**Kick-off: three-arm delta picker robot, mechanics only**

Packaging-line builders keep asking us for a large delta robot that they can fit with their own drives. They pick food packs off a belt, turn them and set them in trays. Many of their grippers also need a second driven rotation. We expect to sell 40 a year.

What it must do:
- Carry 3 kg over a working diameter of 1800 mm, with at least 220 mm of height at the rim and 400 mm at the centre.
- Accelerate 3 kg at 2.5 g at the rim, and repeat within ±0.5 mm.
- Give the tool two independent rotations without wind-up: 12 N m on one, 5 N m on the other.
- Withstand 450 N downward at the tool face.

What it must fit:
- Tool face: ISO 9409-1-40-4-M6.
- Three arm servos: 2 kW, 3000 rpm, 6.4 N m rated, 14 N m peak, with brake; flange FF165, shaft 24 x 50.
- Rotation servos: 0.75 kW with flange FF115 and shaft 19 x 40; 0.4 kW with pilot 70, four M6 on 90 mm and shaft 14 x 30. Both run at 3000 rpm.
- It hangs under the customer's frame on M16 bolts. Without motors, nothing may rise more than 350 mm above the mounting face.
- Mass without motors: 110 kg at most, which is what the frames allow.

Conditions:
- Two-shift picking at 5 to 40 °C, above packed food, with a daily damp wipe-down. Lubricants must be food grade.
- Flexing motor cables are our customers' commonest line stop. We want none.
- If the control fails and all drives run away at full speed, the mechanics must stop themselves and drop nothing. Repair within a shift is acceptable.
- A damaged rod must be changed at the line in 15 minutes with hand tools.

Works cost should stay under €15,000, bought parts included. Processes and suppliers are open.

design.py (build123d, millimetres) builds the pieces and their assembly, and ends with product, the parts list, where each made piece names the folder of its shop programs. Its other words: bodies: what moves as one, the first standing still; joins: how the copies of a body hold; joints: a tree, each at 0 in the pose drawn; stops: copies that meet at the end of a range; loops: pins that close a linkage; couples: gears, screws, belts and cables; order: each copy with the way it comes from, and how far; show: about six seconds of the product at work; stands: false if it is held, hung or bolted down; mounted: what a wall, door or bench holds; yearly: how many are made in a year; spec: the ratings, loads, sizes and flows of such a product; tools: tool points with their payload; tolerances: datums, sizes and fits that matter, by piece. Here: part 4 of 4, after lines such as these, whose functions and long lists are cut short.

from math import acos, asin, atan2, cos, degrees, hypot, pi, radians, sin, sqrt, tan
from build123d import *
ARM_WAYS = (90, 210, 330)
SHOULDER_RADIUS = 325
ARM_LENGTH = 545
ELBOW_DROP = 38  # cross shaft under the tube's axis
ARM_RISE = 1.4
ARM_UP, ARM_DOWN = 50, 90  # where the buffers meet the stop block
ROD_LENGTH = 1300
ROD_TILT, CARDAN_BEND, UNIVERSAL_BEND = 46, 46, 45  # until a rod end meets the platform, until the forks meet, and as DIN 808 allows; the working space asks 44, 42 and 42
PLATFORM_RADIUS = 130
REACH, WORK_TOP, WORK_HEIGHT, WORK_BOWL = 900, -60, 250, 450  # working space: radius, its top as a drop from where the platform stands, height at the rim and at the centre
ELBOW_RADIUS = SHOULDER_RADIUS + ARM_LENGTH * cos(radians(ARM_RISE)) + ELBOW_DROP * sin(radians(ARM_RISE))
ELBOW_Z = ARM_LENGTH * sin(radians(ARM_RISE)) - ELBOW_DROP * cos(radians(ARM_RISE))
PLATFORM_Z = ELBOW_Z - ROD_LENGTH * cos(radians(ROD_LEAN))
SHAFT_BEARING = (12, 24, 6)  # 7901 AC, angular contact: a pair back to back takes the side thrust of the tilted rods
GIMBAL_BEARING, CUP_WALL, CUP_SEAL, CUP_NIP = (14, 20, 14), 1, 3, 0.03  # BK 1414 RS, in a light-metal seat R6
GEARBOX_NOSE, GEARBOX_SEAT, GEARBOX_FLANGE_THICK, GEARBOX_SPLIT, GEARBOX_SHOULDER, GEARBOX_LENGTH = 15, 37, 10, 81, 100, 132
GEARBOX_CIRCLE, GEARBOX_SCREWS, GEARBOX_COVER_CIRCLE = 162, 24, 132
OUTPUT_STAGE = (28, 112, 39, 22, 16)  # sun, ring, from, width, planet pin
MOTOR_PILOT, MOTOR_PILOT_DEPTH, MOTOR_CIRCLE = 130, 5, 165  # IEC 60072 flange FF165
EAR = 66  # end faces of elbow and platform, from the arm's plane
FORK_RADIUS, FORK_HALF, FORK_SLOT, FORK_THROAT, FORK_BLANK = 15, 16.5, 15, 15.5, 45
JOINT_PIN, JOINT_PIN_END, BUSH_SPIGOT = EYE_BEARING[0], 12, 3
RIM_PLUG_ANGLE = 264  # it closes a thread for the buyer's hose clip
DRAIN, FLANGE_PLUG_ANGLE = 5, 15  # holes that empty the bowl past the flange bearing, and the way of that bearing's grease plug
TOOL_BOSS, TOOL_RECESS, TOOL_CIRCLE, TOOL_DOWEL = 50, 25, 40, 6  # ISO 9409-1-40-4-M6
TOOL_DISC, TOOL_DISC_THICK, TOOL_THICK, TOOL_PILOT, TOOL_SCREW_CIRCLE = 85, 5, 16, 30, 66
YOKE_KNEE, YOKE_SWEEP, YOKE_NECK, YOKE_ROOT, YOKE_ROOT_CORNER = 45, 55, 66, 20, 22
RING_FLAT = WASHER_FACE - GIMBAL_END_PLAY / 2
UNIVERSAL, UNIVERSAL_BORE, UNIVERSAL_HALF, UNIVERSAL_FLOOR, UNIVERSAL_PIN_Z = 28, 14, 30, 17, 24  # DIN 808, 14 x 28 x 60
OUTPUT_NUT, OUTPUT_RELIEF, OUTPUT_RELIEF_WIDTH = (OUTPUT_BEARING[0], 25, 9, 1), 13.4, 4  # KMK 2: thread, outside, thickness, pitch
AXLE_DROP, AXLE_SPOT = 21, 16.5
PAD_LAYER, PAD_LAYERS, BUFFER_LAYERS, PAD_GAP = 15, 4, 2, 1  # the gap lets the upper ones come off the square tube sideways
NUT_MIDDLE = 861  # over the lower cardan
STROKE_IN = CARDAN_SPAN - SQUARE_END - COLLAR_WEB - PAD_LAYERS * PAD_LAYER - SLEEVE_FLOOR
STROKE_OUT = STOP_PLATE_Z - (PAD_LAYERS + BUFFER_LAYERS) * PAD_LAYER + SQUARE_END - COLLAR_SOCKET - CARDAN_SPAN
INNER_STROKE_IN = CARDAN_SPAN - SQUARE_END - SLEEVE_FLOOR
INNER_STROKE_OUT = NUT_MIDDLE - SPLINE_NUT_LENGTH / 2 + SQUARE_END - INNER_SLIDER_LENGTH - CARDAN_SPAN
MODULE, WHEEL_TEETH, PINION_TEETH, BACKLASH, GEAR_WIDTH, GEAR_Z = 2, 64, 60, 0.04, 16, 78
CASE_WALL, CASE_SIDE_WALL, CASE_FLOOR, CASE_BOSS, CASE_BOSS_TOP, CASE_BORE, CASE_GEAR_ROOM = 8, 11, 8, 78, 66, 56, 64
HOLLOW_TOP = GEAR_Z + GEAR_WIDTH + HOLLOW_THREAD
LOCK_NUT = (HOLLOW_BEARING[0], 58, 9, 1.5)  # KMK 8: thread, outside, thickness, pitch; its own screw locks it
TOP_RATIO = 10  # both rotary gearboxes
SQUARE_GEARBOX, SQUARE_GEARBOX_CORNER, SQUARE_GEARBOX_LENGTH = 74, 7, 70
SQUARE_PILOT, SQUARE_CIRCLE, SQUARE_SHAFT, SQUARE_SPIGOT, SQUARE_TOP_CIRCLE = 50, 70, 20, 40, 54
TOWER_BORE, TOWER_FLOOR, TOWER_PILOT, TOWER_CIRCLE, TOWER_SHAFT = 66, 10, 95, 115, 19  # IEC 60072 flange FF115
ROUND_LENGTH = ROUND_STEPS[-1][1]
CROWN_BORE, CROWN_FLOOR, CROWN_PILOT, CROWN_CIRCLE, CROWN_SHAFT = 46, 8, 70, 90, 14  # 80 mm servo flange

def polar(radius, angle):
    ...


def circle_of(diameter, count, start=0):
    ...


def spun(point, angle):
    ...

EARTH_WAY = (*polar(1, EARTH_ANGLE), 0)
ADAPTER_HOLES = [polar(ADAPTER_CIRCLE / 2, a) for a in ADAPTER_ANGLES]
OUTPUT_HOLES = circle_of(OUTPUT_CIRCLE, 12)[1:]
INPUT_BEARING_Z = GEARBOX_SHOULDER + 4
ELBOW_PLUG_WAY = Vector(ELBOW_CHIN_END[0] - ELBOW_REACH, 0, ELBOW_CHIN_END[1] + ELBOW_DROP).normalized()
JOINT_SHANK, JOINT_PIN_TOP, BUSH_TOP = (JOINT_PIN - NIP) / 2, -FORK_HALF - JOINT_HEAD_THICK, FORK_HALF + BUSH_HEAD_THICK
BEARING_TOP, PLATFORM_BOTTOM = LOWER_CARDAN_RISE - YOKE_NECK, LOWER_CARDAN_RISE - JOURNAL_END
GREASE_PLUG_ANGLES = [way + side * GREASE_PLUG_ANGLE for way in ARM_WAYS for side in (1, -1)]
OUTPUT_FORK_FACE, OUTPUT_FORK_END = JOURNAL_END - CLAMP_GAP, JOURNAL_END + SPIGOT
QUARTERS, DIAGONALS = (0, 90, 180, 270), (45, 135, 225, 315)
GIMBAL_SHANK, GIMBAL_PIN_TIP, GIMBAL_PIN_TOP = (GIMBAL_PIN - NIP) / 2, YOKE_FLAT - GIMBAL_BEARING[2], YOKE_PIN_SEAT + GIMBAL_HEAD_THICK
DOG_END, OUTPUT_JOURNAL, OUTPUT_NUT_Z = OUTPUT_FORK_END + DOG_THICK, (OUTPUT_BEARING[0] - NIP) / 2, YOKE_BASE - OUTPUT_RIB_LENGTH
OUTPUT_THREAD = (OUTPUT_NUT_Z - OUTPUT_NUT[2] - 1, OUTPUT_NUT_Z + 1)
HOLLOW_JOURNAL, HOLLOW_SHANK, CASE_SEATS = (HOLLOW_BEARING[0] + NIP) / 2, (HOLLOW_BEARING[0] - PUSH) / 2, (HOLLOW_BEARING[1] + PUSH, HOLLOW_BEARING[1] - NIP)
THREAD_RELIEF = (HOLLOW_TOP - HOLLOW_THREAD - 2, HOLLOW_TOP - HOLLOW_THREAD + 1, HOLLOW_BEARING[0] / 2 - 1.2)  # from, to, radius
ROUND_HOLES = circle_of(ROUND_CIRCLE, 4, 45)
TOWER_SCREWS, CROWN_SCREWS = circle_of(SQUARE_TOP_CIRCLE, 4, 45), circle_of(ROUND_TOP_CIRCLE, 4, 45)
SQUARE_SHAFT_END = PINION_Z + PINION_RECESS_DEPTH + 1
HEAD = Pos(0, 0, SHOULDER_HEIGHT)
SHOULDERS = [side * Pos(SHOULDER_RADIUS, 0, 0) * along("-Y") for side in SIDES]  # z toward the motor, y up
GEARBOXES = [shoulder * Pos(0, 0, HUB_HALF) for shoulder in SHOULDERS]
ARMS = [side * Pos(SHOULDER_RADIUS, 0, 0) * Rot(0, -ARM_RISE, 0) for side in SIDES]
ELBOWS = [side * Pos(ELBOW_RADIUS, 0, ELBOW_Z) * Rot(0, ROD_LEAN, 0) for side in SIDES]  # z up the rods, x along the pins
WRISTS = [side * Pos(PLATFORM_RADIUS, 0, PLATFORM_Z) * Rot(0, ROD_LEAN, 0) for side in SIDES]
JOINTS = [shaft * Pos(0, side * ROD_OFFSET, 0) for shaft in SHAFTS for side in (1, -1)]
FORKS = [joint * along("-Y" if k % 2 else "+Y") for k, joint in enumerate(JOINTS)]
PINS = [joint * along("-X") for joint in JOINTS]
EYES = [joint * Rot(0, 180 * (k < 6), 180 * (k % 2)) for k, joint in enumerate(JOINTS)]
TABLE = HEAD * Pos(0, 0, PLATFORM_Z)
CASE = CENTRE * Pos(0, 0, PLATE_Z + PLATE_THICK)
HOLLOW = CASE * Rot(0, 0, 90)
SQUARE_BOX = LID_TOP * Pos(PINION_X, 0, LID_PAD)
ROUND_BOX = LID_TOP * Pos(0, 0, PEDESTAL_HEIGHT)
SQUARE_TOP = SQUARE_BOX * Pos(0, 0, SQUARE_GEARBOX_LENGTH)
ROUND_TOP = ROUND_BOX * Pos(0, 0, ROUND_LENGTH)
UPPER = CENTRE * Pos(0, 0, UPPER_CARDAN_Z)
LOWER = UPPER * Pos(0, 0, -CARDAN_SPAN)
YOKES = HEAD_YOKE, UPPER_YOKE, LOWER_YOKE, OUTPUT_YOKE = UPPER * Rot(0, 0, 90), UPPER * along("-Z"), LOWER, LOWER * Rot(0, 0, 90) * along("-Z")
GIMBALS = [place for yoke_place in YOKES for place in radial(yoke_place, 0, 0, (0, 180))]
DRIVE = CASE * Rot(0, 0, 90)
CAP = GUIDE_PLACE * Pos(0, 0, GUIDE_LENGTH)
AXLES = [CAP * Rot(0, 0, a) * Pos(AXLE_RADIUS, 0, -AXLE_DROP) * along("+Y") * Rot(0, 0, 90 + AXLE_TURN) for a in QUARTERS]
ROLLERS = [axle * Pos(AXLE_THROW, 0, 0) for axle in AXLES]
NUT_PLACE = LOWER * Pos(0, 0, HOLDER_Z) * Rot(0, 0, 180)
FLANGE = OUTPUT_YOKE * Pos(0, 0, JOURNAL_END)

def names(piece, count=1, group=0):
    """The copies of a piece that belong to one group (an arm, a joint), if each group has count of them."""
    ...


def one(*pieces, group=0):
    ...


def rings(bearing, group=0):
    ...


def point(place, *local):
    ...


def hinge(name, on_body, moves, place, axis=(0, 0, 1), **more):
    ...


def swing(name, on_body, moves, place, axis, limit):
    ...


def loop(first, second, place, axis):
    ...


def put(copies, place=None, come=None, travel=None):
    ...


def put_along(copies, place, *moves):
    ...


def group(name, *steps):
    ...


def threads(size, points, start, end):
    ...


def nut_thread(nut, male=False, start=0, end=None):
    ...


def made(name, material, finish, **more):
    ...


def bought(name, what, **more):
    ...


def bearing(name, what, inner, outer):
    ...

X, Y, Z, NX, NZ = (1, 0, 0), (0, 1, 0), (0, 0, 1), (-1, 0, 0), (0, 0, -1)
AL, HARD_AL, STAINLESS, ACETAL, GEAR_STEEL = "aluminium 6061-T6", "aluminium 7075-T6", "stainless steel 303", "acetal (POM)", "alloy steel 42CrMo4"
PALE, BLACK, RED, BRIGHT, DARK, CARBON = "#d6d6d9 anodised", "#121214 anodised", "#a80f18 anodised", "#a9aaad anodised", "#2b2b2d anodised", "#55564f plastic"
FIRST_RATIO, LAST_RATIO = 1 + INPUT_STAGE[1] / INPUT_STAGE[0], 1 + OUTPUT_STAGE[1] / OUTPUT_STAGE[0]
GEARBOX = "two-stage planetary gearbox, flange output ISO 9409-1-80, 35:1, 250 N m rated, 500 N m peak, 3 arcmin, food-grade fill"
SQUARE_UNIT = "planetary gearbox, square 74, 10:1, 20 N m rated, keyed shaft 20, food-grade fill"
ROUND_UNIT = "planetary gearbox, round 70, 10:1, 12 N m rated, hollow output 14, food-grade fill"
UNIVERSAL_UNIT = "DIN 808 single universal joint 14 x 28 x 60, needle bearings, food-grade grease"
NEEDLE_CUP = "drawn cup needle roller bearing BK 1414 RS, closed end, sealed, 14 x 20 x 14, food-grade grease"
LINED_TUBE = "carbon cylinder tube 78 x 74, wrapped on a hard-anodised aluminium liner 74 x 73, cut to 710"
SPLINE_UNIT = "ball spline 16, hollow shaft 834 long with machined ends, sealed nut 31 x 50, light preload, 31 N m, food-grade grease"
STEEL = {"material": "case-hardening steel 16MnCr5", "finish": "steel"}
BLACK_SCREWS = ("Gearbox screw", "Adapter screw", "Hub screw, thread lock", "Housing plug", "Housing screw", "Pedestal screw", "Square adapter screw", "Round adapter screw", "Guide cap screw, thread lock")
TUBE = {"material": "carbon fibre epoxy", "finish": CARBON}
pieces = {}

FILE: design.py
for entry in [
    made("Head plate", AL, PALE), made("Gearbox bracket", AL, PALE), made("Stop block", AL, PALE), made("Stop spacer", AL, PALE), made("Motor adapter", AL, PALE),
    made("Type plate", "aluminium 5052-H32", "#4a4a4c anodised"), made("Arm hub", AL, PALE), made("Hub cover", AL, PALE), made("Elbow", AL, PALE),
    made("Cross shaft", STAINLESS, "stainless steel"), made("Joint fork", HARD_AL, BRIGHT), made("Joint pin", STAINLESS, "stainless steel"), made("Joint bush", STAINLESS, "stainless steel"), made("Rod end", HARD_AL, DARK),
    made("Platform", AL, RED), made("Bearing retainer", AL, RED), made("Tool flange", HARD_AL, PALE),
    made("Gear housing", AL, BLACK), made("Housing lid", AL, BLACK), made("Pedestal", AL, BLACK), made("Square adapter", AL, BLACK), made("Round adapter", AL, BLACK),
    made("Hollow shaft", HARD_AL, BRIGHT, threads=nut_thread(LOCK_NUT, True, HOLLOW_TOP, THREAD_RELIEF[1])),
    made("Drive shaft", STAINLESS, "stainless steel"), made("Gear wheel", GEAR_STEEL, "blackened steel"), made("Pinion", GEAR_STEEL, "blackened steel"),
    made("Head fork", HARD_AL, BRIGHT), made("Upper fork", HARD_AL, BRIGHT), made("Lower fork", HARD_AL, BLACK), made("Output fork", HARD_AL, RED), made("Gimbal ring", HARD_AL, BRIGHT), made("Gimbal pin", STEEL["material"], "nickel steel"),
    made("Square tube", AL, DARK), made("Guide housing", AL, BLACK), made("Guide cap", AL, BLACK), made("Guide roller", ACETAL, "black plastic"), made("Roller axle", STAINLESS, "stainless steel"),
    made("Stop plate", AL, BLACK), made("End buffer", "foam", "#c9a95c foam"),  # cellular polyurethane
    made("Stop collar", AL, DARK), made("Slider", ACETAL, "black plastic"),
    made("Inner tube", AL, DARK), made("Nut holder", HARD_AL, PALE), made("Steady", ACETAL, "white plastic"), made("Inner slider", ACETAL, "white plastic"), made("Tube plug", HARD_AL, PALE),
    made("Output shaft", STAINLESS, "stainless steel", threads=nut_thread(OUTPUT_NUT, True, *OUTPUT_THREAD)), made("Output sleeve", HARD_AL, PALE), made("Bearing spacer", HARD_AL, PALE),
    made("Upper crush pad", "foam", "#f1efe6 foam"), made("Lower crush pad", "foam", "#f1efe6 foam"),  # rigid PMI

    bought("Gearbox housing", GEARBOX, material=GEAR_STEEL, finish="#0d0d0f paint", grams=3100),
    bought("Gearbox input housing", GEARBOX, material=AL, finish=PALE, grams=1200, threads=threads(5, ADAPTER_HOLES, GEARBOX_LENGTH, GEARBOX_LENGTH - 13)),
    bought("Output carrier", GEARBOX, **STEEL, grams=3100, threads=threads(8, OUTPUT_HOLES, 0, 15)),
    bought("Output planet", GEARBOX, **STEEL, grams=200), bought("First carrier", GEARBOX, **STEEL, grams=470), bought("First planet", GEARBOX, **STEEL, grams=90), bought("Gearbox input shaft", GEARBOX, **STEEL, grams=590),
    bearing("Carrier bearing", GEARBOX, 120, 190), bearing("Input bearing", GEARBOX, 50, 100),
    bought("Output seal", GEARBOX, material="rubber FKM", finish="black rubber", grams=30), bought("Input seal", GEARBOX, material="rubber FKM", finish="black rubber", grams=14),
    bought("Square gearbox housing", SQUARE_UNIT, material=AL, finish=BLACK, grams=950, threads=threads(6, circle_of(SQUARE_CIRCLE, 4, 45), 0, 14) + threads(5, TOWER_SCREWS, SQUARE_GEARBOX_LENGTH, SQUARE_GEARBOX_LENGTH - 13)),
    bought("Square gearbox output", SQUARE_UNIT, **STEEL, grams=660, threads=threads(8, [(0, 0)], SQUARE_SHAFT_END, SQUARE_SHAFT_END + 17)), bought("Square gearbox input", SQUARE_UNIT, **STEEL, grams=210),
    bought("Round gearbox housing", ROUND_UNIT, material=AL, finish=BLACK, grams=880, threads=threads(4, ROUND_HOLES, 0, 13) + threads(4, CROWN_SCREWS, ROUND_LENGTH, ROUND_LENGTH - 11)),
    bought("Round gearbox output", ROUND_UNIT, **STEEL, grams=620), bought("Round gearbox input", ROUND_UNIT, **STEEL, grams=160),
    bought("Universal yoke", UNIVERSAL_UNIT, **STEEL, grams=68), bought("Universal cross", UNIVERSAL_UNIT, **STEEL, grams=30),
    bought("Spline shaft", SPLINE_UNIT, **STEEL, grams=658), bought("Spline nut", SPLINE_UNIT, **STEEL, grams=180),
    bought("Arm tube", "roll-wrapped carbon tube 85 x 81, cut to 417", **TUBE, grams=340), bought("Rod tube", "roll-wrapped carbon tube 28 x 25, cut to 1208", **TUBE, grams=235),
    bought("Telescope tube", LINED_TUBE, **TUBE, grams=527), bought("Telescope liner", LINED_TUBE, material=AL, finish=DARK, grams=221),
    bought("Buffer", "polyurethane stop buffer 40 x 6, 90 Shore A, with M6 x 10 stud", material="TPU", finish="#8e0c14 plastic", grams=14, threads=[{"male": True, "d": 6, "pitch": 1, "from": [0, 0, 0], "to": [0, 0, -10]}]),
    bought("Lock nut", "lock nut KMK 8, M40 x 1.5, with locking screw", material="steel C45", finish="steel", grams=85, threads=nut_thread(LOCK_NUT)),
    bought("Output lock nut", "lock nut KMK 2, M15 x 1, with locking screw", material="steel C45", finish="steel", grams=19, threads=nut_thread(OUTPUT_NUT)),
    bought("Bracket diamond pin", "diamond locating pin 8 m6 x 24", material="stainless steel 420", finish="stainless steel", grams=8),
    bought("Lid diamond pin", "diamond locating pin 5 m6 x 16", material="stainless steel 420", finish="stainless steel", grams=2),
    bought("Shim", "shim ring 18 x 23.9 x 0.2", material="stainless spring steel 301", finish="stainless steel", grams=0.3),
    bought("Gimbal shim", "shim ring 14.2 x 26 x 0.3", material="stainless spring steel 301", finish="stainless steel", grams=0.9),
    bought("Nut shim", "shim ring 25 x 30.9 x 0.3", material="stainless spring steel 301", finish="stainless steel", grams=0.6),
    bought("Slider shim", "self-adhesive shim tape 18 x 0.2, one turn", material="stainless spring steel 301", finish="stainless steel", grams=6, flexible=True),
    bought("Nut circlip", "DIN 472 circlip 31 x 1.2", material="spring steel", finish="blackened steel", grams=2.2, flexible=True),
    bought("Grease nipple", "drive-in flush grease nipple 3.2 x 3.5, with ball check", material="brass C360", finish="brass", grams=0.2),
    bought("Eye spacer", "ground spacer ring 8 x 12 x 2", material="stainless steel 420", finish="stainless steel", grams=1),
    bought("Thrust washer", "polymer thrust washer 14 x 26 x 1.5, dry running", material=ACETAL, finish="#3a3a3c plastic", grams=0.8),
    bought("Gimbal bearing cup", NEEDLE_CUP, **STEEL, grams=9), bought("Gimbal bearing needles", NEEDLE_CUP, material="bearing steel 100Cr6", finish="steel", grams=5),
    bought("Pinion washer", "DIN 440 washer 9 x 28 x 3", material="mild steel S235", finish="zinc steel", grams=13),
    bought("Wheel key", "DIN 6885 A parallel key 12 x 8 x 22", material="steel C45", finish="steel", grams=15), bought("Drive key", "DIN 6885 A parallel key 5 x 5 x 20", material="steel C45", finish="steel", grams=4),
    bought("Nut key", "parallel key 3.5 x 3.5 x 17.5, round ends", material="steel C45", finish="steel", grams=1.6),
    bought("Universal pin", "ISO 8752 spring pin 4 x 28", material="spring steel", finish="steel", grams=2), bought("Slider pin", "ISO 8752 spring pin 4 x 24", material="spring steel", finish="steel", grams=1.6),
    bearing("Shaft bearing", "angular contact ball bearing 7901 AC-RS, 12 x 24 x 6, food-grade grease", 4, 7), bearing("Eye bearing", "double-row angular contact ball bearing 30/8-2RS, 8 x 22 x 11, food-grade grease", 6, 14),
    bearing("Roller bearing", "deep groove ball bearing 6900-2RS, 10 x 22 x 6, food-grade grease", 3, 7), bearing("Hollow shaft bearing", "angular contact ball bearing 71908 AC-2RS, 40 x 62 x 12, food-grade grease", 40, 75),
    bearing("Drive bearing", "deep groove ball bearing 6902-2RS, 15 x 28 x 7, food-grade grease", 5, 11), bearing("Output bearing", "angular contact ball bearing 71802 AC-2RS, 15 x 24 x 5, food-grade grease", 3, 4),
    bearing("Flange bearing", "sealed crossed roller bearing CRBS 808 UU, 80 x 96 x 8, food-grade grease", 45, 75),
    bought("Fork screw, thread lock", "ISO4762 M5x35 12.9", finish="blackened steel"),
    bought("Joint screw, thread lock", "ISO10642 M5x16 10.9", finish="zinc steel"),  # zinc flake
    *[bought(name, what, finish="blackened steel" if name in BLACK_SCREWS else "stainless steel") for name, what in {
        "Plate screw": "ISO4762 M10x35", "Stop screw": "ISO10642 M12x90", "Earth screw": "ISO7380 M8x12", "Gearbox screw": "ISO4762 M6x20", "Adapter screw": "ISO4762 M5x20", "Key hole plug, thread lock": "ISO4026 M10x10",
        "Hub screw, thread lock": "ISO4762 M8x25", "Cover screw, thread lock": "ISO7380 M6x16", "Grease plug, thread lock": "ISO4026 M5x6",
        "Retainer screw, thread lock": "ISO10642 M4x12", "Flange screw, thread lock": "ISO10642 M4x12", "Housing plug": "ISO7380 M6x8", "Housing screw": "ISO4762 M8x120", "Square gearbox screw": "ISO4762 M6x20",
        "Pinion screw, thread lock": "ISO4762 M8x16", "Square adapter screw": "ISO4762 M5x20", "Pedestal screw": "ISO4762 M5x25", "Round gearbox screw": "ISO4762 M4x20", "Round adapter screw": "ISO4762 M4x16",
        "Head fork screw, thread lock": "ISO4762 M6x30", "Upper fork screw, thread lock": "ISO4762 M5x16", "Collar screw, thread lock": "ISO4762 M4x10", "Guide cap screw, thread lock": "ISO7380 M5x12",
        "Gimbal pin screw, thread lock": "ISO4026 M5x6", "Axle screw, thread lock": "ISO4026 M5x16", "Stop plate screw, thread lock": "ISO10642 M4x12", "Elbow grease plug, thread lock": "ISO4026 M5x6",
        "Rim plug, thread lock": "ISO4026 M5x6", "Bracket dowel": "ISO2338 8x24", "Hub dowel": "ISO2338 8x20", "Lid dowel": "ISO2338 5x16", "Head fork dowel": "ISO2338 5x16"}.items()],
]:
    pieces.update(entry)

# Every tube is bonded with epoxy in a jig, which holds its two fittings by their own bores until it has cured; the glue gap takes up the tube's bow
# - arm: hub on its pilot and dowel hole, elbow on a mandrel through its bearing seats; parallel within 0.05 degrees, length within 0.05
# - rod: both eyes on mandrels, all six rods in one jig; parallel within 0.05 degrees, length within 0.05
# - outer telescope: a mandrel through the lower fork's pin holes, and pegs in the guide housing's screw holes; the cardans are then in phase within 0.2 degrees
# - inner telescope: a pin through the plug's cross hole, and a keyed mandrel in the nut holder; in phase within 0.2 degrees
# No wear part is shut in by these bonds. Pads and buffers are stuck with contact adhesive, and peel off
bodies, joins, joints, loops, couples, stops, order = {"head": []}, [], [], [], [], [], [put("Head plate-1")]
FORK_SCREW, JOINT_SCREW = "Fork screw, thread lock", "Joint screw, thread lock"


def gearbox_copies(i):
    return (one("Gearbox housing", "Gearbox input housing", "Output carrier", "Output seal", "First carrier", "Gearbox input shaft", "Input seal", group=i) + names("Output planet", 3, i) + names("First planet", 3, i)
            + rings("Carrier bearing", 2 * i) + rings("Carrier bearing", 2 * i + 1) + rings("Input bearing", i))


def cross_shaft_steps(k):
    """Bearing, shaft, bearing, then a fork at each end. No drive torque passes through the shaft; both forks lie on one flat bar while their screws are tightened."""
    near, far = [[put(one("Shim", group=j), FORKS[j], Z, 70), put(rings("Shaft bearing", j), FORKS[j], Z, 70)] for j in (2 * k, 2 * k + 1)]
    steps = [*near, put(f"Cross shaft-{k + 1}", FORKS[2 * k + 1], Z, 190), *far]
    for j in (2 * k, 2 * k + 1):
        steps += [put(one("Joint fork", group=j), FORKS[j], Z, 90), put(one(FORK_SCREW, group=j), FORKS[j], Z, 90)]
    return steps


# Cross shafts 1 to 3 lie in the elbows, 4 to 6 in the platform; each has two rod joints.
for k, shaft in enumerate(("elbow shaft 1", "elbow shaft 2", "elbow shaft 3", "platform shaft 1", "platform shaft 2", "platform shaft 3")):
    bodies[shaft] = one("Cross shaft", group=k)
    for j in (2 * k, 2 * k + 1):
        bodies[shaft] += one("Shaft bearing inner ring", "Joint fork", FORK_SCREW, "Joint pin", "Joint bush", JOINT_SCREW, "Eye bearing inner ring", group=j) + names("Eye spacer", 2, j)
        joins += [[spacer, f"Eye bearing inner ring-{j + 1}", "glue"] for spacer in names("Eye spacer", 2, j)]
        joins += [[f"Shaft bearing outer ring-{j + 1}", f"Elbow-{k + 1}" if k < 3 else "Platform-1", "press"],
                  [f"Eye bearing outer ring-{j + 1}", f"Rod end-{j + 1}", "press"], [f"Rod end-{j + 1}", f"Rod tube-{j % 6 + 1}", "glue"]]

# An arm reaches both its own buffers only once the other two have come down. The three together can do less, and the controller keeps them to the working space
# A cross shaft turns all round in its elbow or in the platform
for i, n in enumerate((1, 2, 3)):
    arm, shoulder = f"arm {n}", f"shoulder {n}"
    bodies[arm] = (one("Arm hub", "Hub dowel", "Hub cover", "Cover screw, thread lock", "Arm tube", "Elbow", "Elbow grease plug, thread lock", "Output carrier", group=i) + names("Hub screw, thread lock", 11, i) + names("Buffer", 2, i) + names("Output planet", 3, i)
                   + names("Carrier bearing inner ring", 2, i) + names("Shaft bearing outer ring", 2, i) + names("Shim", 2, i))
    bodies[f"first carrier {n}"] = one("First carrier", group=i) + names("First planet", 3, i)
    bodies[f"gearbox input {n}"] = one("Gearbox input shaft", "Input bearing inner ring", group=i)
    joins += [[f"Arm hub-{n}", f"Arm tube-{n}", "glue"], [f"Elbow-{n}", f"Arm tube-{n}", "glue"], [f"Hub dowel-{n}", f"Output carrier-{n}", "press"]]
    joins += [[dowel, f"Gearbox bracket-{n}", "press"] for dowel in one("Bracket dowel", "Bracket diamond pin", group=i)]
    travel = [ARM_RISE - ARM_UP, ARM_RISE + ARM_DOWN]
    joints += [hinge(shoulder, "head", arm, GEARBOXES[i], NZ, range=travel, after={f"shoulder {m}": 25 for m in (1, 2, 3) if m != n}),
               hinge(f"first carrier {n}", "head", f"first carrier {n}", GEARBOXES[i] * Pos(0, 0, OUTPUT_STAGE[2]), NZ),
               hinge(f"gearbox input {n}", "head", f"gearbox input {n}", GEARBOXES[i] * Pos(0, 0, INPUT_BEARING_Z), NZ),
               hinge(f"elbow {n}", arm, f"elbow shaft {n}", ELBOWS[i], Y)]
    stops += [{"joint": shoulder, "at": end, "between": [buffer, f"Stop block-{n}"]} for end, buffer in zip(travel, names("Buffer", 2, i))]
    couples += [{"follows": f"first carrier {n}", "drive": shoulder, "ratio": LAST_RATIO, "between": [f"First carrier-{n}", f"Output carrier-{n}"], "unit": True},
                {"follows": f"gearbox input {n}", "drive": f"first carrier {n}", "ratio": FIRST_RATIO, "between": [f"Gearbox input shaft-{n}", f"First carrier-{n}"], "unit": True}]
    for j, letter in ((2 * i, "a"), (2 * i + 1, "b")):
        rod = f"rod {n}{letter}"
        bodies[rod] = one("Rod tube", "Rod end", "Eye bearing outer ring", group=j) + one("Rod end", "Eye bearing outer ring", group=j + 6)
        joints.append(swing(f"{rod} tilt", f"elbow shaft {n}", rod, JOINTS[j], X, ROD_TILT))
    joints.append(swing(f"platform tilt {n}", f"rod {n}a", f"platform shaft {n}", JOINTS[2 * i + 6], X, ROD_TILT))
    loops.append(loop(f"rod {n}b", f"platform shaft {n}", JOINTS[2 * i + 7], X))
    if n == 1:
        joints.append(hinge("platform swing", "platform shaft 1", "platform", WRISTS[0], Y))
    else:
        loops += [loop(f"platform shaft {n}", "platform", WRISTS[i] * Pos(0, side * (EAR - SHAFT_BEARING[2] / 2), 0), Y) for side in (1, -1)]

    order += [group(f"bracket {n}", put(f"Gearbox bracket-{n}"), put(one("Bracket dowel", "Bracket diamond pin", group=i), HEAD, Z, 40)), put(f"@bracket {n}", HEAD, NZ, 60), put(names("Plate screw", 6, i)[:4], HEAD, Z, 60),
              put(f"Stop spacer-{n}", HEAD, NZ, 200), put(f"Stop block-{n}", HEAD, NZ, 220), put(names("Stop screw", 3, i), SHOULDERS[i], NZ, 130), put(names("Plate screw", 6, i)[4:], HEAD, Z, 60),
              put(gearbox_copies(i), SHOULDERS[i], Z, 130), put(names("Gearbox screw", GEARBOX_SCREWS, i), SHOULDERS[i], Z, 130),
              put(f"Motor adapter-{n}", SHOULDERS[i], Z, 50), put(names("Adapter screw", 7, i), SHOULDERS[i], Z, 60), put(f"Key hole plug, thread lock-{n}", SHOULDERS[i], X, 60),
              put(f"Hub dowel-{n}", SHOULDERS[i], NZ, 140),
              group(arm, put(f"Arm tube-{n}"), put(f"Arm hub-{n}", ARMS[i], NX, 70), put(f"Elbow-{n}", ARMS[i], X, 60),
                    put(f"Buffer-{2 * i + 1}", ARMS[i], Z, 30), put(f"Buffer-{2 * i + 2}", ARMS[i], NZ, 30), *cross_shaft_steps(i), put(f"Elbow grease plug, thread lock-{n}", ARMS[i], ELBOW_PLUG_WAY, 20)),
              put(f"@{arm}", SHOULDERS[i], NZ, 150), put(names("Hub screw, thread lock", 11, i), SHOULDERS[i], NZ, 130), put(f"Hub cover-{n}", SHOULDERS[i], NZ, 50), put(f"Cover screw, thread lock-{n}", SHOULDERS[i], NZ, 60)]


def gimbal_pins(k):
    return names("Gimbal pin", 2, k) + names("Gimbal pin screw, thread lock", 2, k) + names("Gimbal bearing needles", 2, k) + names("Thrust washer", 2, k) + names("Gimbal shim", 2, k)


bodies |= {
    "platform": one("Platform", "Flange bearing outer ring", "Bearing retainer", "Rim plug, thread lock") + names("Grease plug, thread lock", 7) + names("Retainer screw, thread lock", 6) + names("Shaft bearing outer ring", 6, 1) + names("Shim", 6, 1),
    "pinion": one("Pinion", "Pinion washer", "Pinion screw, thread lock", "Square gearbox output"), "axis 4 input": one("Square gearbox input"), "axis 5 input": one("Round gearbox input"),
    "hollow shaft": one("Hollow shaft", "Bearing spacer", "Wheel key", "Gear wheel", "Lock nut", "Head fork", "Head fork dowel") + names("Head fork screw, thread lock", 6) + names("Hollow shaft bearing inner ring", 2) + names("Drive bearing outer ring", 2) + gimbal_pins(0),
    "upper ring": ["Gimbal ring-1"] + names("Gimbal bearing cup", 4, 0),
    "square tube": one("Upper fork", "Square tube", "Stop collar", "Slider", "Slider shim") + names("Lower crush pad", PAD_LAYERS) + names("Upper fork screw, thread lock", 4) + names("Collar screw, thread lock", 4) + gimbal_pins(1),
    "round tube": (one("Lower fork", "Telescope tube", "Telescope liner", "Guide housing", "Guide cap", "Stop plate") + names("Guide cap screw, thread lock", 4) + names("Roller axle", 4) + names("Axle screw, thread lock", 4)
                   + names("Roller bearing inner ring", 8) + names("Stop plate screw, thread lock", 4) + names("Upper crush pad", 2 * PAD_LAYERS) + names("End buffer", BUFFER_LAYERS) + gimbal_pins(2)),
    **{f"roller {k + 1}": one("Guide roller", group=k) + names("Roller bearing outer ring", 2, k) for k in range(4)},
    "lower ring": ["Gimbal ring-2"] + names("Gimbal bearing cup", 4, 1),
    "tool": one("Output fork", "Tool flange", "Flange bearing inner ring") + names("Flange screw, thread lock", 6) + names("Output bearing outer ring", 2) + gimbal_pins(3),
    "drive shaft": one("Drive shaft", "Drive key", "Round gearbox output", "Universal yoke", "Universal pin") + names("Drive bearing inner ring", 2),
    "upper cross": ["Universal cross-1"],
    "inner shaft": one("Spline shaft", "Inner slider", "Slider pin") + ["Universal yoke-2", "Universal pin-2"],
    "inner tube": one("Inner tube", "Nut holder", "Spline nut", "Nut key", "Nut shim", "Nut circlip", "Grease nipple", "Steady", "Tube plug") + ["Universal yoke-3", "Universal pin-3"],
    "lower cross": ["Universal cross-2"],
    "output shaft": one("Output shaft", "Output lock nut") + names("Output sleeve", 2) + names("Output bearing inner ring", 2) + ["Universal yoke-4", "Universal pin-4"],
}
joints += [
    hinge("axis 4", "head", "hollow shaft", CASE), hinge("pinion", "head", "pinion", SQUARE_BOX), hinge("axis 4 input", "head", "axis 4 input", SQUARE_TOP),
    swing("upper ring swing", "hollow shaft", "upper ring", UPPER, Y, CARDAN_BEND), swing("upper fork swing", "upper ring", "square tube", UPPER, X, CARDAN_BEND),
    {"name": "telescope", "type": "slide", "on": "square tube", "moves": "round tube", "at": point(CAP, 0, 0, -AXLE_DROP), "axis": NZ, "range": [-STROKE_IN, STROKE_OUT]},
    *[hinge(f"roller {k + 1}", "round tube", f"roller {k + 1}", roller) for k, roller in enumerate(ROLLERS)],
    hinge("tool turn", "platform", "tool", TABLE * Pos(0, 0, BEARING_TOP)), swing("lower ring swing", "tool", "lower ring", LOWER, Y, CARDAN_BEND),
    hinge("axis 5", "head", "drive shaft", ROUND_BOX), hinge("axis 5 input", "head", "axis 5 input", ROUND_TOP),
    swing("upper cross swing", "drive shaft", "upper cross", UPPER, Y, UNIVERSAL_BEND), swing("inner shaft swing", "upper cross", "inner shaft", UPPER, X, UNIVERSAL_BEND),
    {"name": "inner telescope", "type": "slide", "on": "inner shaft", "moves": "inner tube", "at": point(LOWER, 0, 0, NUT_MIDDLE), "axis": NZ, "range": [-INNER_STROKE_IN, INNER_STROKE_OUT]},
    hinge("output shaft turn", "tool", "output shaft", LOWER * Pos(0, 0, -YOKE_NECK)), swing("lower cross swing", "output shaft", "lower cross", LOWER, Y, UNIVERSAL_BEND),
]
for side in (1, -1):
    loops += [loop("round tube", "lower ring", LOWER * Pos(side * (RING_FLAT - GIMBAL_BEARING[2] / 2), 0, 0), X), loop("inner tube", "lower cross", LOWER * Pos(side * (UNIVERSAL / 2 - 2), 0, 0), X)]
stops += [{"joint": "telescope", "at": -STROKE_IN, "between": [f"Lower crush pad-{PAD_LAYERS}", "Lower fork-1"]}, {"joint": "telescope", "at": STROKE_OUT, "between": ["Stop collar-1", f"End buffer-{BUFFER_LAYERS}"]},
          {"joint": "inner telescope", "at": -INNER_STROKE_IN, "between": one("Inner slider", "Tube plug")}, {"joint": "inner telescope", "at": INNER_STROKE_OUT, "between": one("Inner slider", "Spline nut")}]
couples += [{"follows": f"roller {n}", "drive": "telescope", "between": [f"Guide roller-{n}", "Square tube-1"], "friction": True} for n in (1, 2, 3, 4)]
couples += [{"follows": "pinion", "drive": "axis 4", "ratio": -WHEEL_TEETH / PINION_TEETH, "between": one("Pinion", "Gear wheel")},
            {"follows": "axis 4 input", "drive": "pinion", "ratio": TOP_RATIO, "between": one("Square gearbox input", "Square gearbox output"), "unit": True},
            {"follows": "axis 5 input", "drive": "axis 5", "ratio": TOP_RATIO, "between": one("Round gearbox input", "Round gearbox output"), "unit": True}]
joins += [[*one(*pair), "glue"] for pair in (("Telescope tube", "Lower fork"), ("Telescope tube", "Guide housing"), ("Square tube", "Upper fork"), ("Square tube", "Stop collar"), ("Tube plug", "Inner tube"), ("Nut holder", "Inner tube"))]
joins += [["Type plate-1", "Gearbox bracket-3", "glue"], ["Slider shim-1", "Stop collar-1", "glue"], ["Telescope liner-1", "Telescope tube-1", "glue"]]
for stack in (["Stop collar-1", *names("Lower crush pad", PAD_LAYERS)], ["Stop plate-1", *names("Upper crush pad", 2 * PAD_LAYERS)[::2], *names("End buffer", BUFFER_LAYERS)], ["Stop plate-1", *names("Upper crush pad", 2 * PAD_LAYERS)[1::2], "End buffer-1"]):
    joins += [[layer, under, "glue"] for under, layer in zip(stack, stack[1:])]
joins += [[*one(*pair), "snap"] for pair in (("Slider", "Stop collar"), ("Steady", "Nut holder"), ("Nut circlip", "Nut holder"))]
joins += [[*one(*pair), "press"] for pair in (("Head fork dowel", "Hollow shaft"), ("Slider pin", "Spline shaft"), ("Drive key", "Drive shaft"), ("Wheel key", "Hollow shaft"), ("Nut key", "Spline nut"), ("Grease nipple", "Nut holder"),
                                              ("Lid dowel", "Gear housing"), ("Lid diamond pin", "Gear housing"))]
joins += [[f"Gimbal bearing cup-{k + 1}", f"Gimbal ring-{k // 4 + 1}", "press"] for k in range(8)]
joins += [[f"Roller bearing outer ring-{k + 1}", f"Guide roller-{k // 2 + 1}", "press"] for k in range(8)]
joins += [[*one("Universal pin", "Universal yoke", group=k), "press"] for k in range(4)]
joins += [[*pair, "press"] for pair in (("Hollow shaft bearing inner ring-1", "Hollow shaft-1"), ("Hollow shaft bearing outer ring-2", "Gear housing-1"), ("Drive bearing outer ring-1", "Hollow shaft-1"),
                                        ("Drive bearing outer ring-2", "Hollow shaft-1"), ("Drive bearing inner ring-1", "Drive shaft-1"), ("Output bearing outer ring-1", "Output fork-1"), ("Output bearing outer ring-2", "Output fork-1"))]


def radial_steps(piece, place, angles, travel):
    return [put(f"{piece}-{k + 1}", place, (*polar(1, a), 0), travel) for k, a in enumerate(angles)]


def ring_group(k):
    return group(f"ring {k + 1}", put(f"Gimbal ring-{k + 1}"), *[put(one("Gimbal bearing needles", "Gimbal bearing cup", group=j), GIMBALS[j], Z, 20) for j in range(4 * k, 4 * k + 4)])


def pin_steps(k):
    washers = [put_along([washer], YOKES[k], (0, 0, -30), (side * 40, 0, 0)) for piece in ("Gimbal shim", "Thrust washer") for washer, side in zip(names(piece, 2, k), (1, -1))]
    return [*washers, *[put(f"Gimbal pin-{j + 1}", GIMBALS[j], Z, 50) for j in (2 * k, 2 * k + 1)], put(names("Gimbal pin screw, thread lock", 2, k), YOKES[k], NZ, 20)]


def roller_steps(k):
    roller = f"roller {k + 1}"
    return [group(roller, put(f"Guide roller-{k + 1}"), put(rings("Roller bearing", 2 * k), AXLES[k], Z, 20), put(rings("Roller bearing", 2 * k + 1), AXLES[k], NZ, 20)),
            put(f"@{roller}", CAP, NZ, 50), put(f"Roller axle-{k + 1}", AXLES[k], Z, 90)]


order += [
    put("Type plate-1", SHOULDERS[2], Z, 160), put("Earth screw-1", HEAD, EARTH_WAY, 60),
    group("hollow shaft", put("Hollow shaft-1"), put("Head fork dowel-1", CASE, NZ, 40), put(rings("Drive bearing", 0), CASE, NZ, 30), put("Drive shaft-1", CASE, Z, 240), put(rings("Drive bearing", 1), CASE, Z, 80),
          put(rings("Hollow shaft bearing", 0), CASE, Z, 180), put("Bearing spacer-1", CASE, Z, 170)),
    group("gear housing", put("Gear housing-1"), put(rings("Hollow shaft bearing", 1), CASE, Z, 70), put("@hollow shaft", CASE, NZ, 190),
          put_along(["Wheel key-1"], HOLLOW, (20, 0, 0), (0, 0, 110)), put("Gear wheel-1", CASE, Z, 110), put("Lock nut-1", CASE, Z, 80), put(one("Lid dowel", "Lid diamond pin"), CASE, Z, 80), put(names("Housing plug", 3), CASE, X, 30)),
    put("@gear housing", CASE, Z, 160),
    group("lid", put("Housing lid-1"), put(one("Square gearbox housing", "Square gearbox output", "Square gearbox input"), CASE, Z, 60), put(names("Square gearbox screw", 4), CASE, NZ, 60),
          put("Pinion-1", CASE, NZ, 50), put("Pinion washer-1", CASE, NZ, 20), put("Pinion screw, thread lock-1", CASE, NZ, 30)),

    put("@lid", CASE, Z, 100), put(names("Housing screw", 4), CASE, Z, 250), put("Drive key-1", DRIVE, X, 90),
    group("pedestal", put("Pedestal-1"), put(one("Round gearbox housing", "Round gearbox output", "Round gearbox input"), CASE, Z, 40), put(names("Round gearbox screw", 4), CASE, NZ, 60)),
    put("@pedestal", CASE, Z, 130), put(names("Pedestal screw", 4), CASE, Z, 200),
    put("Square adapter-1", CASE, Z, 110), put(names("Square adapter screw", 4), CASE, Z, 120), put("Round adapter-1", CASE, Z, 50), put(names("Round adapter screw", 4), CASE, Z, 80),
    put("Head fork-1", CASE, NZ, 200), put(names("Head fork screw, thread lock", 6), CASE, NZ, 220),

    group("square tube", put("Stop collar-1"), put("Square tube-1", CASE, Z, 40), *radial_steps("Collar screw, thread lock", UPPER_YOKE, QUARTERS, 30),
          {"put": ["Slider shim-1"], "in_place": "wound"}, put("Slider-1", CASE, NZ, 40), *[put(pad, CASE, NZ, 30) for pad in names("Lower crush pad", PAD_LAYERS)]),
    ring_group(0), ring_group(1),
    group("output fork", put("Output fork-1"), put(rings("Output bearing", 0), CASE, Z, 100), put("Output sleeve-1", CASE, NZ, 30), put(rings("Output bearing", 1), CASE, NZ, 20),
          put("Output shaft-1", CASE, NZ, 80), put("Output sleeve-2", CASE, Z, 100), put("Output lock nut-1", CASE, Z, 100)),
    group("ball spline", put(one("Spline shaft", "Spline nut")), put("Nut key-1", NUT_PLACE, X, 20), put("Inner slider-1", CASE, NZ, 40), put("Slider pin-1", UPPER_YOKE, Y, 40)),
    group("inner telescope", put("Inner tube-1"), put("Tube plug-1", CASE, NZ, 40), put("Nut holder-1", CASE, Z, 40), put("Grease nipple-1", NUT_PLACE, NX, 20), put("Steady-1", CASE, NZ, 830),
          put("@ball spline", CASE, Z, 705), put("Nut shim-1", CASE, Z, 200), put("Nut circlip-1", CASE, Z, 200),
          put(["Universal yoke-1", "Universal cross-1", "Universal yoke-2"], CASE, Z, 30), put("Universal pin-2", UPPER_YOKE, Y, 40),
          put(["Universal yoke-3", "Universal cross-2", "Universal yoke-4"], CASE, NZ, 30), put("Universal pin-3", LOWER_YOKE, Y, 40)),
    group("guide cap", put("Guide cap-1"), *[step for k in range(4) for step in roller_steps(k)], put("Stop plate-1", CASE, NZ, 20), put(names("Stop plate screw, thread lock", 4), CASE, NZ, 30),
          *[put(names("Upper crush pad", 2, k), CASE, NZ, 20) for k in range(PAD_LAYERS)], *[put(buffer, CASE, NZ, 20) for buffer in names("End buffer", BUFFER_LAYERS)]),
    group("telescope", put("Lower fork-1"), put(one("Telescope tube", "Telescope liner"), CASE, Z, 70), put("Guide housing-1", CASE, Z, 150), put("@square tube", CASE, Z, 730),
          put("@guide cap", CASE, Z, 310), *radial_steps("Guide cap screw, thread lock", LOWER, DIAGONALS, 30),
          put(names("Axle screw, thread lock", 4), CASE, Z, 40),  # each once its axle is set against the tube
          put("Upper fork-1", CASE, Z, 40), *radial_steps("Upper fork screw, thread lock", UPPER_YOKE, QUARTERS, 70),
          put("@ring 1", CASE, Z, 40), *pin_steps(1), put("@ring 2", CASE, NZ, 40), *pin_steps(2), put("@output fork", CASE, NZ, 50), *pin_steps(3),
          put("@inner telescope", CASE, Z, 1130), put("Universal pin-4", OUTPUT_YOKE, Y, 110)),
    put("@telescope", CASE, NZ, 160), *pin_steps(0), put("Universal pin-1", HEAD_YOKE, Y, 110),

    group("platform", put("Platform-1"), *[step for k in (3, 4, 5) for step in cross_shaft_steps(k)], *radial_steps("Grease plug, thread lock", TABLE, [*GREASE_PLUG_ANGLES, FLANGE_PLUG_ANGLE], 40),
          *radial_steps("Rim plug, thread lock", TABLE, [RIM_PLUG_ANGLE], 20),
          put(rings("Flange bearing"), CASE, NZ, 20), put("Bearing retainer-1", CASE, NZ, 20), put(names("Retainer screw, thread lock", 6), CASE, NZ, 30)),
    put("@platform", CASE, NZ, 90), put("Tool flange-1", CASE, NZ, 30), put(names("Flange screw, thread lock", 6), CASE, NZ, 40),
]
for j in range(6):
    ends = (j, j + 6)
    order += [group(f"rod {j + 1}", put(f"Rod tube-{j + 1}"), *[step for e in ends for step in (put(f"Rod end-{e + 1}", EYES[e], NZ, 50), put(rings("Eye bearing", e), EYES[e], X, 30))],
                    *[put(spacer, PINS[e], come, 20) for e in ends for spacer, come in zip(names("Eye spacer", 2, e), (NZ, Z))]),
              put(f"@rod {j + 1}", FORKS[j], Z, 45)]
    for e in ends:
        order += [put(f"Joint pin-{e + 1}", PINS[e], NZ, 50), put_along([f"Joint bush-{e + 1}"], JOINTS[e], (-BUSH_SPIGOT - 1, 0, 0), (-20, 0, 30)), put(f"{JOINT_SCREW}-{e + 1}", PINS[e], Z, 45)]


def shoulder_moves(x, y, drop):
    """The three shoulder angles that bring the platform to x, y, and drop under the place where it stands."""
    moves, crank = {}, hypot(ARM_LENGTH, ELBOW_DROP)
    for n, arm_way in enumerate(ARM_WAYS, 1):
        r, t = spun((x, y), -arm_way)
        r, z = r + PLATFORM_RADIUS - SHOULDER_RADIUS, PLATFORM_Z - drop
        span = hypot(r, z)
        angle = atan2(z, r) + acos((crank**2 + span**2 + t**2 - ROD_LENGTH**2) / (2 * crank * span))
        moves[f"shoulder {n}"] = round(degrees(atan2(ELBOW_Z, ELBOW_RADIUS - SHOULDER_RADIUS) - angle), 1)
    return moves


def go(x, y, drop, seconds, **turns):
    return {"move": {**shoulder_moves(x, y, drop), **{f"axis {name[-1]}": angle for name, angle in turns.items()}}, "seconds": seconds}


def pick(x, y, **turns):
    """Out to the rim of the working space, down its whole height and up again."""
    return [go(x, y, WORK_TOP, 0.55, **turns), go(x, y, WORK_TOP + WORK_HEIGHT, 0.3), go(x, y, WORK_TOP, 0.3)]


# - shoulders 1 to 3: servo of 2 kW, 3000 rpm, 6.4 N m (14 N m peak), flange FF165 with shaft 24 x 50, with a 24 V holding brake and an absolute encoder. At the arm that is 210 N m
#   (460 peak) and 514 degrees a second. Weight and payload ask 80 N m at most; with the rotors' inertia, the peak gives 3 kg about 3 g at the rim and 4 g at the centre
# - with no motors fitted, the zeroing fixture holds each arm for transport; without it the arms sink until the stop collar lies on its end buffer
# - axis 4: servo of 0.75 kW, limited to 15 N m at the tool, and axis 5: servo of 0.4 kW, limited to 6 N m; each with an absolute encoder
# - a controller that keeps the platform inside the working space, where the telescope has 10 and 8 mm left to its stops
# - one power and one encoder lead a motor, none of which moves, to a cabinet with 400 V three-phase 16 A, 24 V 5 A for brakes and logic, and a two-channel stop circuit
# - a protective earth lead under the earth screw, and a guard with interlocked doors round the working space
product = {
    "name": "Delta picker robot mechanics, 1800 mm, 3 kg, with two rotary axes",
    "yearly": 40,
    "pieces": pieces, "bodies": bodies, "joins": joins, "joints": joints, "loops": loops, "couples": couples, "stops": stops, "order": order,
    "tools": [{"on": "Tool flange-1", "at": point(FLANGE, 0, 0, TOOL_THICK), "payload_kg": 3}],
    "tolerances": {"Joint pin": {"features": [{"at": [JOINT_SHANK, 0, 0], "size": "js6"}]},
                   "Joint fork": {"features": [{"at": [side * FORK_SLOT / 2, 0, -JOINT_PIN], "place": 0.02} for side in (1, -1)]},
                   "Gimbal pin": {"features": [{"at": [GIMBAL_SHANK, 0, RING_FLAT], "size": "js5", "ra": 0.2}]},
                   "Output shaft": {"features": [{"at": [OUTPUT_JOURNAL, 0, OUTPUT_FORK_END - 2], "size": "js6"}]},
                   "Hollow shaft": {"features": [{"at": [-HOLLOW_SHANK, 0, CASE_BOSS_TOP], "size": "js6"}]}},
    "stands": False, "mounted": ["Head plate-1"],
    "show": [*pick(-REACH, 0), go(0, 0, 0, 0.45, axis_4=90, axis_5=90), *pick(0, REACH, axis_4=180, axis_5=270), go(0, 0, 60, 0.45, axis_4=90, axis_5=90),
             *pick(0, -REACH, axis_4=-90, axis_5=-180), go(0, 0, 0, 0.5, axis_4=0, axis_5=0), go(0, 0, WORK_TOP + WORK_BOWL, 0.5), go(0, 0, 0, 0.5)],
    "spec": {"grams": 98000,
             "loads": [{"on": "Tool flange-1", "newtons": 450, "way": NZ, "at": point(FLANGE, 0, 0, TOOL_THICK)}],  # 3 kg at 15 g, for strength; the servos above give less
             "mates": [["Tool flange-1", f"PCD {TOOL_CIRCLE}"], *[[adapter, f"PCD {MOTOR_CIRCLE}"] for adapter in names("Motor adapter", 3)],
                       ["Square adapter-1", f"PCD {TOWER_CIRCLE}"], ["Round adapter-1", f"PCD {CROWN_CIRCLE}"]]},
}
